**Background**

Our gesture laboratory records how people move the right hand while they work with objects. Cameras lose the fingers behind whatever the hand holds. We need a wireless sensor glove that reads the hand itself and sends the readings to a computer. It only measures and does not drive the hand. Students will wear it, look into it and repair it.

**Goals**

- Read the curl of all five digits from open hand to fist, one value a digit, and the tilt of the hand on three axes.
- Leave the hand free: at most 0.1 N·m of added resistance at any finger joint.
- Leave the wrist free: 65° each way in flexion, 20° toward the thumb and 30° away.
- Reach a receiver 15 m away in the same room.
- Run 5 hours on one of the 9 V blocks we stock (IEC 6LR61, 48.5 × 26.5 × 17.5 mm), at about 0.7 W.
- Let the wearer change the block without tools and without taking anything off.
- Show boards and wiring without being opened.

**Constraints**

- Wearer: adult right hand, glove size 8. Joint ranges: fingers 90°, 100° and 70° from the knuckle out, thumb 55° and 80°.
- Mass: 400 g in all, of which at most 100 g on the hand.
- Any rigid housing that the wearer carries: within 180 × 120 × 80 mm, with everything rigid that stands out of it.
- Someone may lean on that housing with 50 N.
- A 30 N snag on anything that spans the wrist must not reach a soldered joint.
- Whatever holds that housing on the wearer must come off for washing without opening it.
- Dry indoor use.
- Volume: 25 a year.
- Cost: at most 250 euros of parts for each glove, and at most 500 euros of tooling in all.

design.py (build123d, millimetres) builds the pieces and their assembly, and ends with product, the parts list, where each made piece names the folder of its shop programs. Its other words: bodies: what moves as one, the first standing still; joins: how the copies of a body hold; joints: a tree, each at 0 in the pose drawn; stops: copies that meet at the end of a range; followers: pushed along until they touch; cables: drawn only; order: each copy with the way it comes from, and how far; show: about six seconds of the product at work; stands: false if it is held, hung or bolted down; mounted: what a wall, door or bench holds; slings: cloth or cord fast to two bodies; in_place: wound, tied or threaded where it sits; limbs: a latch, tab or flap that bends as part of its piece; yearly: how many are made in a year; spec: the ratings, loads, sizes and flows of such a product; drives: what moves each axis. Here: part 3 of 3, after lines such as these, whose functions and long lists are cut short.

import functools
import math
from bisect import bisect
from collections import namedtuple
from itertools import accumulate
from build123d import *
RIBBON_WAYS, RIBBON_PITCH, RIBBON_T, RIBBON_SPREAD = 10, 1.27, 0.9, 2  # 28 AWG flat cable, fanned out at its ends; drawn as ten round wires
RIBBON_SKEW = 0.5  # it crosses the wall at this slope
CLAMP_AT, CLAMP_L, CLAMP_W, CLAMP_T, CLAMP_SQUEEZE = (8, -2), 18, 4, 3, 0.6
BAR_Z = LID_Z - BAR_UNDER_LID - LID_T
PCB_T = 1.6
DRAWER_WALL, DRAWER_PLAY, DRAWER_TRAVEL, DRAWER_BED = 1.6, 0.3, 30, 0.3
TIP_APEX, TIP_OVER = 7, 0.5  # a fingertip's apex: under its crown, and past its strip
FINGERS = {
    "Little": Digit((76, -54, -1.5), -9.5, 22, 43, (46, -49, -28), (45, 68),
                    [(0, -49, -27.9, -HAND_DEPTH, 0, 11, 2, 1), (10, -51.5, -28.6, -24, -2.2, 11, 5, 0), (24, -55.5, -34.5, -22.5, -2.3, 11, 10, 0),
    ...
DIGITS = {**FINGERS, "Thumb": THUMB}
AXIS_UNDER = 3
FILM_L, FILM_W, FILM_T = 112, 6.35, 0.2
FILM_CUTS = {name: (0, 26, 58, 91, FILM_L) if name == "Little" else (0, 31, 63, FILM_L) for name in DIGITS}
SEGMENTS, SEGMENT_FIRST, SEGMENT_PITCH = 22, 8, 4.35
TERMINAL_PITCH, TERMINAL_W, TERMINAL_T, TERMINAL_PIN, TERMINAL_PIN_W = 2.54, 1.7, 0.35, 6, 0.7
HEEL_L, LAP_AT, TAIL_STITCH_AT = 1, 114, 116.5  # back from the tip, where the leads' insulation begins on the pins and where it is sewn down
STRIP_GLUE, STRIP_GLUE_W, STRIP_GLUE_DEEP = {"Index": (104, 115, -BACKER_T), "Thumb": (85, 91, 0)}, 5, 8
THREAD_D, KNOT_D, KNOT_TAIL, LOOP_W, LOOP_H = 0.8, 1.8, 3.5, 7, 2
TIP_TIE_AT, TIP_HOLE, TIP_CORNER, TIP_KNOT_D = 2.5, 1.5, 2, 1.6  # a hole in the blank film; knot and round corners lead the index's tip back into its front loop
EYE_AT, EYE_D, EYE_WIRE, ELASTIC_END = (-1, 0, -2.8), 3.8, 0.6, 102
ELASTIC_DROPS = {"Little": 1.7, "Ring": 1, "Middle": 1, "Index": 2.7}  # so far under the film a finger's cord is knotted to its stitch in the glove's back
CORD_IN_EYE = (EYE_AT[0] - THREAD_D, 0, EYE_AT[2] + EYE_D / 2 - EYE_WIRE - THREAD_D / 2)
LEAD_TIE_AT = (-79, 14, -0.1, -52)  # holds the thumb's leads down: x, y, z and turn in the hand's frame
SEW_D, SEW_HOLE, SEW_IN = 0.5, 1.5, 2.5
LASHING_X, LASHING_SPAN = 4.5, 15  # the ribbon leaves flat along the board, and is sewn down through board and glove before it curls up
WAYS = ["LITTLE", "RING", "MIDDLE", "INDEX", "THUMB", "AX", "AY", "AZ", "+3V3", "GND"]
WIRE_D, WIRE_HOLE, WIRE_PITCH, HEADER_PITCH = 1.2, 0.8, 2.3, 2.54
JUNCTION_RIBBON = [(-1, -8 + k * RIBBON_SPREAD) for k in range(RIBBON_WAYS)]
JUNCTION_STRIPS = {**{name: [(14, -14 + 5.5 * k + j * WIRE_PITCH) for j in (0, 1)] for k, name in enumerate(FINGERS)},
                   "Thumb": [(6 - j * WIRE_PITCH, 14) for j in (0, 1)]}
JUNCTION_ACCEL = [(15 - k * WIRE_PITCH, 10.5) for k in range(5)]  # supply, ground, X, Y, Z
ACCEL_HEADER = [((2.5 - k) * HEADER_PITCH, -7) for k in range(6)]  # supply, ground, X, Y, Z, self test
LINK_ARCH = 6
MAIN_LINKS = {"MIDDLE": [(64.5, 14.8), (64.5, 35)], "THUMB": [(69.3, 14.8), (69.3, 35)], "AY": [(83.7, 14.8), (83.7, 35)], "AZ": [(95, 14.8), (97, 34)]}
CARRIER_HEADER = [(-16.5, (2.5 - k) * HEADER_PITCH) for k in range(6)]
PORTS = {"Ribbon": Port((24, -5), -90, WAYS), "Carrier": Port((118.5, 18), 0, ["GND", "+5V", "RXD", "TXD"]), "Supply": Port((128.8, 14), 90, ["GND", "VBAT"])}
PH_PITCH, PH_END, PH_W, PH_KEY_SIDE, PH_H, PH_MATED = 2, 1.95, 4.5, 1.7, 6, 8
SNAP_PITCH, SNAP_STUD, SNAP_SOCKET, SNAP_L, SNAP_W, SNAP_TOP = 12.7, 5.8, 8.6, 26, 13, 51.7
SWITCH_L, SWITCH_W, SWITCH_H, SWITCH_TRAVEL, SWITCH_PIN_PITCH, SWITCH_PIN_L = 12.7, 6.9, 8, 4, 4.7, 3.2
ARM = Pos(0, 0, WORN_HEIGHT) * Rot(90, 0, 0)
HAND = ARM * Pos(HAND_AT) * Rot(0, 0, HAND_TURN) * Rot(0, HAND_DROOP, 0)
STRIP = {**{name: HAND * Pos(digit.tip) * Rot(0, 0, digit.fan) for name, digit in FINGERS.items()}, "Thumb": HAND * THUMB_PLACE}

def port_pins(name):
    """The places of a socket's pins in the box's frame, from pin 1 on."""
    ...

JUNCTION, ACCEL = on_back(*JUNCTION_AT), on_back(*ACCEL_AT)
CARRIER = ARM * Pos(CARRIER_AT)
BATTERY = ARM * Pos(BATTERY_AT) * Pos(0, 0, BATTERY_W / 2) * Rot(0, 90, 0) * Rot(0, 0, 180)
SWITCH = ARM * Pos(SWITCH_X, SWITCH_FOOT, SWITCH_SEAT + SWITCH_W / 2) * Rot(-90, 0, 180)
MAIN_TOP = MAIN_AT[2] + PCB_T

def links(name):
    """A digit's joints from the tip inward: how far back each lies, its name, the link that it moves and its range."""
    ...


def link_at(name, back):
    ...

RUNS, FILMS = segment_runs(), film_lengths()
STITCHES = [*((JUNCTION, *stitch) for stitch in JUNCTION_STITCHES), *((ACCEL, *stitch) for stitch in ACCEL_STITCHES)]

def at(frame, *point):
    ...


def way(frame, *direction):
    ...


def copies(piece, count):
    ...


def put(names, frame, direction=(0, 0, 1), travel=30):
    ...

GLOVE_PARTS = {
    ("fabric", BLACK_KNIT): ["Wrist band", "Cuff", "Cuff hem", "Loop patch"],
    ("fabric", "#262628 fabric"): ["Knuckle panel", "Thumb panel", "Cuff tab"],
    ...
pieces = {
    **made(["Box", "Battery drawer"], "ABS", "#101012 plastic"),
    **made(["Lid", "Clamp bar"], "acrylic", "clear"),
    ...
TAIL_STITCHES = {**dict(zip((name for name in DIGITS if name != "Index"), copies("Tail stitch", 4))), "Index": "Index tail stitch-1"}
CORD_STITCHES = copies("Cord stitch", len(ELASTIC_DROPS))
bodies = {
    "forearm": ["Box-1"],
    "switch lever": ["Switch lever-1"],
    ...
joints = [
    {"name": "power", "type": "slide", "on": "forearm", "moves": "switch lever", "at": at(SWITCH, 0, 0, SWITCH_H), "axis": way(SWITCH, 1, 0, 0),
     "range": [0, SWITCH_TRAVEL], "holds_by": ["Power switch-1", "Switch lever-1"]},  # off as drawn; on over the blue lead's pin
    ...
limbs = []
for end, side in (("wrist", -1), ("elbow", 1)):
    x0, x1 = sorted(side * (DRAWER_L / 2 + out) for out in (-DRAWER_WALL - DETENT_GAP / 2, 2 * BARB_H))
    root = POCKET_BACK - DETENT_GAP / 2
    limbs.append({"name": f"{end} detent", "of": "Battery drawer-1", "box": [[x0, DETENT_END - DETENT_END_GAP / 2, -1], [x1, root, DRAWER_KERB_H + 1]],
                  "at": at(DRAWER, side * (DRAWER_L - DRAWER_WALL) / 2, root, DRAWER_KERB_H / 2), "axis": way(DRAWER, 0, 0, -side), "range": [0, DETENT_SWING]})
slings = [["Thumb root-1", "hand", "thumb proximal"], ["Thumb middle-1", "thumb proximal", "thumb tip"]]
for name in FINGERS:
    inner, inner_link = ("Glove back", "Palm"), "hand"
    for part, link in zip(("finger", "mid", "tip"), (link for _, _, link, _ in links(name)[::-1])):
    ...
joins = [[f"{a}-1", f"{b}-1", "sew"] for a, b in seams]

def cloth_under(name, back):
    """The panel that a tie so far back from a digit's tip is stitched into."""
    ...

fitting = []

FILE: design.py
for k, (name, digit) in enumerate(DIGITS.items()):
    film, cuts = [length[0] for length in FILMS if length[1] == name], FILM_CUTS[name]
    for (back, joint, link, angle), length in reversed(list(zip(links(name), film))):
        bodies[link].append(length)
        joints.append({"name": joint, "type": "hinge", "on": link_at(name, back), "moves": link, "at": at(STRIP[name], -back, 0, -AXIS_UNDER),
                       "axis": way(STRIP[name], 0, 1, 0), "range": [0, angle], "flexes": length, "holds_by": "hand"})
    bodies["hand"] += film[len(links(name)):]
    stiffener, tail = f"Strip backer-{k + 1}", TAIL_STITCHES[name]
    joins += [[stiffener, film[-1], "glue"], [stiffener, f"Strip terminals-{k + 1}", "glue"], [tail, stiffener, "tie"]]
    if name in STRIP_GLUE:
        glued = (stiffener, "Glove back-1") if name in FINGERS else (film[-1], "Palm-1")
        joins += [[f"{name} strip glue-1", other, "glue"] for other in glued]
    else:
        joins.append([stiffener, "Knuckle panel-1", "glue"])
    if name in FINGERS:
        joins.append([tail, "Glove back-1" if name in STRIP_GLUE else "Knuckle panel-1", "sew"])
    for run, _, link, first, count in (run for run in RUNS if run[1] == name):
        bodies[link].append(run)
        joins += [[run, length, "glue"] for length, near, far in zip(film, cuts, cuts[1:])
                  if first < far and first + (count - 1) * SEGMENT_PITCH > near]  # the segments come printed on the film
    cord, eye, eye_thread = (f"{piece}-{k + 1}" for piece in ("Tip tie", "Tip eye", "Eye stitch"))
    bodies[link_at(name, TIP_TIE_AT)] += [cord, eye, eye_thread]
    joins += [[eye_thread, cloth_under(name, TIP_TIE_AT), "sew"], [eye_thread, eye, "tie"], [cord, eye, "linked"], [cord, film[0], "tie"]]
    loops = {f"Guide loop-{2 * k + j + 1}": back for j, back in enumerate(digit.loops)}
    for loop, back in loops.items():
        bodies[link_at(name, back)].append(loop)
        # slack turns of thread, which keep the film from lifting or straying; each length of film stays with its link, though it slides through them
        joins += [[loop, cloth_under(name, back), "sew"], [loop, film[bisect(cuts, back) - 1], "tie"]]
    fitting += [put(eye, STRIP[name]), *([put(f"{name} strip glue-1", STRIP[name])] if name in STRIP_GLUE else []), put(stiffener, STRIP[name]),
                put([*film, f"Strip terminals-{k + 1}", *(run[0] for run in RUNS if run[1] == name)], STRIP[name]),
                {"put": [eye_thread, cord, *loops], "in_place": "tied"}]

sewn = [*((stitch, "Junction" if frame is JUNCTION else "Accelerometer") for stitch, (frame, *_) in zip(copies("Board stitch", len(STITCHES)), STITCHES)),
        ("Ribbon lashing-1", "Junction")]
FOREARM_PADS = [*copies("Forearm pad", 2), "Middle pad-1"]
joins += [
    *(join for stitch, board in sewn for join in ([stitch, f"{board} board-1", "tie"], [stitch, "Knuckle panel-1", "sew"])),
    *([stitch, "Glove back-1", "sew"] for stitch in CORD_STITCHES),
    ["Lead tie-1", "Knuckle panel-1", "sew"],
    ["Glue dab-1", "Knuckle panel-1", "glue"],
    *([f"{name} header-1", "Main board-1", "solder"] for name in PORTS),
    *([f"{name} plug-1", f"{name} header-1", "press"] for name in PORTS),  # it pulls off by hand against its contacts' grip
    *([f"{board} pad-1", other, "glue"] for board in ("Junction", "Accelerometer") for other in ("Knuckle panel-1", f"{board} board-1")),
    ["Supply capacitor-1", "Junction board-1", "solder"],
    *([f"{name} strain relief-1", "Junction board-1", "glue"] for name in ("Ribbon", "Lead")),
    ["Ribbon clamp-1", "Box-1", "glue"],
    *([insert, "Box-1", "press"] for insert in copies("Insert", 8)),  # knurled, and melted in with an iron
    *([socket, "Radio carrier-1", "solder"] for socket in copies("Radio socket", 2)),
    *(["Radio pins-1", socket, "press"] for socket in copies("Radio socket", 2)),
    ["Battery terminals-1", "Battery-1", "crimp"],
    ["Battery snap-1", "Battery terminals-1", "press"],  # its sprung cup and stud pull off by hand
    ["Battery cushion-1", "Battery drawer-1", "glue"],
    ["Power switch-1", "Box-1", "glue"],
    *([foam, "Box-1", "glue"] for foam in FOREARM_PADS),
]


def cable(finish, stops, d=WIRE_D):
    """A cable through stops (body, point) or (body, point, direction); where no direction is given it runs smoothly on."""
    points, through = [Vector(stop[1]) for stop in stops], []
    for k, stop in enumerate(stops):
        onward = sum(((b - a).normalized() for a, b in zip(points[max(k - 1, 0):k + 1], points[max(k - 1, 0) + 1:k + 2])), Vector())
        through.append([stop[0], stop[1], stop[2] if len(stop) > 2 else [round(v, 4) for v in onward.normalized()]])
    return {"d": d, "finish": finish, "through": through}


def pad(link, frame, place, z=PCB_T, toward=1):
    """A cable's end on a solder pad, running along the board's z or against it."""
    return link, at(frame, *place, z), way(frame, 0, 0, toward)


def contact(name, net, toward=1):
    """A cable's end in a plug on the main board."""
    return pad("forearm", ARM, port_pins(name)[PORTS[name].nets.index(net)], MAIN_TOP + PH_MATED, toward)


def beside(stops, aside, across):
    """The stops of a conductor that runs so far beside a line, toward across."""
    line = cable("", stops)["through"]
    out = []
    for link, point, onward in line:
        side = (Vector(across) - Vector(onward) * Vector(across).dot(Vector(onward))).normalized()
        out.append((link, [round(v, 2) for v in Vector(point) + side * aside], onward))
    return out


def route(link, frame, points):
    return [(link, at(frame, *point)) for point in points]


# Rails and who is on them:
#   9 V, 75 mA: battery, red lead, power switch, blue lead, 200 mA fuse and diode on the main board; the black lead is the return.
#   5 V, 75 mA: SPX2920 on the main board; feeds the controller, the eight buffers and, by four leads with the serial lines, the radio carrier.
#   3.3 V, 50 mA: MIC5219 on the carrier; feeds the radio.
#   3.3 V, 1 mA: LP2950 on the main board; ribbon ways 9 and 10 take it to the junction board, the five strips and the accelerometer.
#   Strips: two leads each, ribbon ways 1 to 5, 15k dividers, buffers, ADC0 to ADC4. Accelerometer: three orange leads, ways 6 to 8, buffers, ADC5 to ADC7.
# The ribbon, the radio's leads and the supply's are crimped into their plugs. Their other ends and all leads on the hand are soldered into their boards
# on the bench, before pads or screws cover the solder sides; only the strips' and the switch's pins, which lie open, are soldered in place.
RIBBON_LIES, LEAD_ON_PIN = PCB_T + RIBBON_T / 2, FILM_T + TERMINAL_T + WIRE_D / 2
RIBBON_LINE = [("hand", at(JUNCTION, 11, -0.5, 9), way(JUNCTION, 0, 0, 1)),
               *route("hand", HAND, [(-38.5, -13, 25)]), *route("forearm", ARM, [(-53.5, 19, 67), (-35.5, 17.5, 76), (-17.5, 8.5, 63)]),
               *(("forearm", at(ARM, x, CLAMP_AT[1] - RIBBON_SKEW * (x - CLAMP_AT[0]), BAR_Z - RIBBON_PITCH / 2), way(ARM, 1, -RIBBON_SKEW, 0)) for x in (0, 14)),
               *route("forearm", ARM, [(23, -7, 40.2)])]
# Both ends of each pair stand still on the hand, and no bend is tighter than three diameters. Its way, and the direction in which its two leads lie side by side
STRIP_LEADS = {
    "Little": ([(-45.5, -35.5, 3.5), (-43, -38, 13), (-37, -32, 15)], (-1, 1, 1)),
    "Ring": ([(-30.5, -14, 11), (-26.5, -15, 17.5), (-14, -15, 14.5), (-10.5, -21, 14), (-14, -26.5, 14), (-25.5, -26.5, 13)], (-2, 1, 2.5)),
    "Middle": ([(-23.5, 2.5, 2.5), (-27, -4, 3), (-26, -9.5, 6), (-16, -17.5, 6.5), (-17, -23, 8.5), (-23, -24.5, 10), (-31, -17, 11)], (0.5, 0.5, 2)),
    "Index": ([(-35, 34, 4), (-27, 36, 16.5), (-22, 21.5, 10), (-24, 15.5, 9), (-32, 6, 13)], (0, 2, 1)),
    "Thumb": ([(-99, 20.5, -5), (-96.5, 19.5, 0), (-87.5, 20.5, 1.5), (*LEAD_TIE_AT[:2], 0.5), (-75.5, 5.5, 2.5), (-69, -6.5, 7), (-57.5, 5.5, 14)], (-1.5, -1, 0.5)),
}
cables = []
for k, (here, net) in enumerate(zip(JUNCTION_RIBBON, WAYS)):
    aside = (k - (RIBBON_WAYS - 1) / 2) * RIBBON_PITCH
    feet = [("hand", at(JUNCTION, *place, RIBBON_LIES), way(JUNCTION, 1, 0, 0)) for place in (here, (LASHING_X, aside))]
    cables.append(cable("#c4c8cc rubber", [*feet, *beside(RIBBON_LINE, aside, way(ARM, 0, -1, 0)), contact("Ribbon", net, -1)], RIBBON_PITCH))
for name, (points, across) in STRIP_LEADS.items():
    ends = [at(STRIP[name], -TAIL_STITCH_AT - SEW_D, 0, LEAD_ON_PIN), at(JUNCTION, *(sum(xy) / 2 for xy in zip(*JUNCTION_STRIPS[name])), PCB_T)]
    line = [("hand", ends[0]), *route("hand", HAND, points), ("hand", ends[1])]
    for side, finish, place in zip((-1, 1), ("white rubber", "#c4c8cc rubber"), JUNCTION_STRIPS[name]):
        on_pin = [("hand", at(STRIP[name], -back, side * TERMINAL_PITCH / 2, LEAD_ON_PIN), way(STRIP[name], -1, 0, 0)) for back in (LAP_AT, TAIL_STITCH_AT + SEW_D)]
        cables.append(cable(finish, [*on_pin, *beside(line, side * WIRE_D / 2, way(HAND, *across))[1:-1], pad("hand", JUNCTION, place, toward=-1)]))
for k, (here, there) in enumerate(zip(JUNCTION_ACCEL, ACCEL_HEADER)):
    arch = (Vector(at(JUNCTION, *here, PCB_T + 6)) + Vector(at(ACCEL, *there, PCB_T + 6))) / 2
    cables.append(cable("white rubber" if k < 2 else "#f08020 rubber", [pad("hand", JUNCTION, here), ("hand", list(arch)), pad("hand", ACCEL, there, toward=-1)]))
for net, here, there, finish in zip(PORTS["Carrier"].nets, port_pins("Carrier"), CARRIER_HEADER, ("black rubber", "#c4c8cc rubber", "white rubber", "white rubber")):
    cables.append(cable(finish, [contact("Carrier", net), *route("forearm", ARM, [(here[0] - 3, here[1] - 6, 34)]), pad("forearm", CARRIER, there, 0)]))
for here, there in MAIN_LINKS.values():
    arch = route("forearm", ARM, [(here[0] + (there[0] - here[0]) * share, here[1] + (there[1] - here[1]) * share, MAIN_TOP + LINK_ARCH) for share in (0.25, 0.75)])
    cables.append(cable("#2a4fb0 rubber", [pad("forearm", ARM, here, MAIN_TOP), *arch, pad("forearm", ARM, there, MAIN_TOP, -1)], WIRE_HOLE))
cables += [  # the snap's leads have the slack for the drawer's travel
    cable("red rubber", [("drawer", at(BATTERY, SNAP_L / 2 - 3, 5.4, SNAP_TOP), way(ARM, 1, 0, 0)),
                         *route("forearm", ARM, [(86, -40.5, 30), (99, -42, 38), (119, -42, 16), (137, -41, 34), (150, -30, 44), (152, 10, 48), (141, 29, 52)]),
                         ("forearm", at(SWITCH, 0, 0, -SWITCH_PIN_L), way(SWITCH, 0, 0, 1))], 1.4),
    cable("#2a6fd6 rubber", [("forearm", at(SWITCH, SWITCH_PIN_PITCH, 0, -SWITCH_PIN_L), way(SWITCH, 0, 0, -1)),
                             *route("forearm", ARM, [(130, 30, 47), (139, 24, 41), (132, 18, 32)]), contact("Supply", "VBAT", -1)], 1.4),
    cable("black rubber", [("drawer", at(BATTERY, SNAP_L / 2 - 3, 3.8, SNAP_TOP), way(ARM, 1, 0, 0)),
                           *route("forearm", ARM, [(86, -38.2, 28), (100, -35, 26), (124, -36, 18), (141, -33, 18), (140, -23, 27), (130, -14, 30), (130, 5, 31)]), contact("Supply", "GND", -1)], 1.4),
]
# The rest of each tip's elastic cord, under its film
for name, digit in DIGITS.items():
    backs = [*(back for back, *_ in links(name)[:2]), STRIP_GLUE[name][0] if name == "Thumb" else digit.loops[-1]]
    under = [(link_at(name, back + 1), at(STRIP[name], -back, 0, -THREAD_D / 2), way(STRIP[name], -1, 0, 0)) for back in (TIP_APEX, *backs)]
    if name in FINGERS:
        under.append(("hand", at(STRIP[name], -ELASTIC_END, 0, -ELASTIC_DROPS[name]), way(STRIP[name], -1, 0, 0)))
    cables.append(cable("white fabric", [(link_at(name, 0), at(STRIP[name], *CORD_IN_EYE), way(STRIP[name], -1, 0, 0.3)), *under], THREAD_D))


def grip(index=0, middle=0, ring=0, little=0, thumb=0):
    """Every digit's joints at a share of their range."""
    shares = {"Index": index, "Middle": middle, "Ring": ring, "Little": little, "Thumb": thumb}
    return {joint: round(angle * share) for name, share in shares.items() for _, joint, _, angle in links(name)}


product = {
    "name": "Wireless sensor glove",

    "yearly": 25,
    "pieces": pieces,
    "bodies": bodies,
    "joins": joins,
    "joints": joints,
    "stops": [{"joint": "battery drawer", "at": 0, "between": ["Battery drawer-1", "Box-1"]}],
    "limbs": limbs,
    "followers": [{"joint": limb["name"], "between": [limb["name"], "Box-1"], "toward": -1} for limb in limbs],
    "slings": slings,
    "drives": [],
    "cables": cables,
    "order": [
        {"group": "junction", "steps": [
            {"put": ["Junction board-1"]}, put("Supply capacitor-1", JUNCTION),
            put(["Ribbon strain relief-1", "Lead strain relief-1"], JUNCTION),  # run on molten, once ribbon and leads are soldered
            put("Junction pad-1", JUNCTION, (0, 0, -1))]},
        {"group": "accelerometer", "steps": [{"put": ["Accelerometer board-1"]}, put("Accelerometer pad-1", ACCEL, (0, 0, -1))]},
        {"group": "glove", "steps": [
            {"put": [f"{part}-1" for parts in GLOVE_PARTS.values() for part in parts]}, {"put": CORD_STITCHES, "in_place": "tied"}, *fitting,
            {"put": ["@junction"], "path": [[round(v * length, 2) for v in way(JUNCTION, *direction)] for direction, length in (((0, 0, 1), 0.4), ((1, 0, 0.15), 18), ((0, 0, 1), 30))]},
            put("@accelerometer", ACCEL),
            {"put": [*(stitch for stitch, _ in sewn), "Lead tie-1", *TAIL_STITCHES.values()], "in_place": "tied"},
            put("Glue dab-1", HAND)]},  # run on molten
        {"group": "main", "steps": [{"put": ["Main board-1"]}, put([f"{name} header-1" for name in PORTS], ARM)]},
        {"group": "carrier", "steps": [{"put": ["Radio carrier-1"]}, put(copies("Radio socket", 2), ARM)]},
        {"group": "battery", "steps": [{"put": ["Battery-1", "Battery terminals-1"]}, put("Battery snap-1", BATTERY)]},
        {"group": "drawer", "steps": [
            {"put": ["Battery drawer-1"]}, put("Battery cushion-1", ARM), put("@battery", ARM, travel=35)]},
        {"put": ["Box-1"]},
        put(copies("Insert", 8)[:4], ARM),
        put(copies("Insert", 8)[4:], ARM, (0, 0, -1)),
        put(["Power switch-1", "Switch lever-1"], SWITCH),
        put("Ribbon clamp-1", ARM),
        put("@main", ARM, travel=60),
        put(copies("Board screw", 4), ARM, travel=60),
        put("@carrier", ARM),
        put(copies("Carrier screw", 2), ARM),
        put(["Radio-1", "Radio pins-1"], ARM),
        put(["Carrier plug-1", "Supply plug-1"], ARM, travel=50),
        put("@drawer", ARM, (0, -1, 0), DRAWER_TRAVEL),
        put(FOREARM_PADS, ARM, (0, 0, -1)),
        put(["Wrist strap-1", "Elbow strap-1"], ARM, (0, 0, -1)),  # they lie open while their screws go in
        put(copies("Strap washer", 4), ARM, (0, 0, -1), 10),
        put(copies("Strap screw", 4), ARM, (0, 0, -1), 10),
        put("@glove", ARM, (-1, 0, 0), 60),
        put("Ribbon plug-1", ARM, travel=50),
        put("Clamp bar-1", ARM),
        put(copies("Clamp screw", 2), ARM),
        put("Lid-1", ARM),
        put(copies("Lid screw", 4), ARM),
    ],
    "show": [
        {"move": {"power": SWITCH_TRAVEL}, "seconds": 0.4},
        {"move": grip(0.6, 0.6, 0.6, 0.6, 0.5), "seconds": 1.2},
        {"move": grip(ring=0.6, little=0.6, thumb=0.5), "seconds": 0.8},
        {"move": grip(), "seconds": 0.8},
        {"move": {"wrist flexion": 30}, "seconds": 0.7},
        {"move": {"wrist flexion": -15, "wrist side bend": 15}, "seconds": 0.9},
        {"move": {"wrist flexion": 0, "wrist side bend": -10}, "seconds": 0.7},
        {"move": {"wrist side bend": 0}, "seconds": 0.5},
    ],
    "stands": False,
    "mounted": ["Wrist strap-1", "Cuff hem-1"],  # worn: the forearm fills both straps, and the hand the whole glove
    "spec": {"grams": 350, "volts": 9, "watts": 0.7, "run_hours": 5},
}
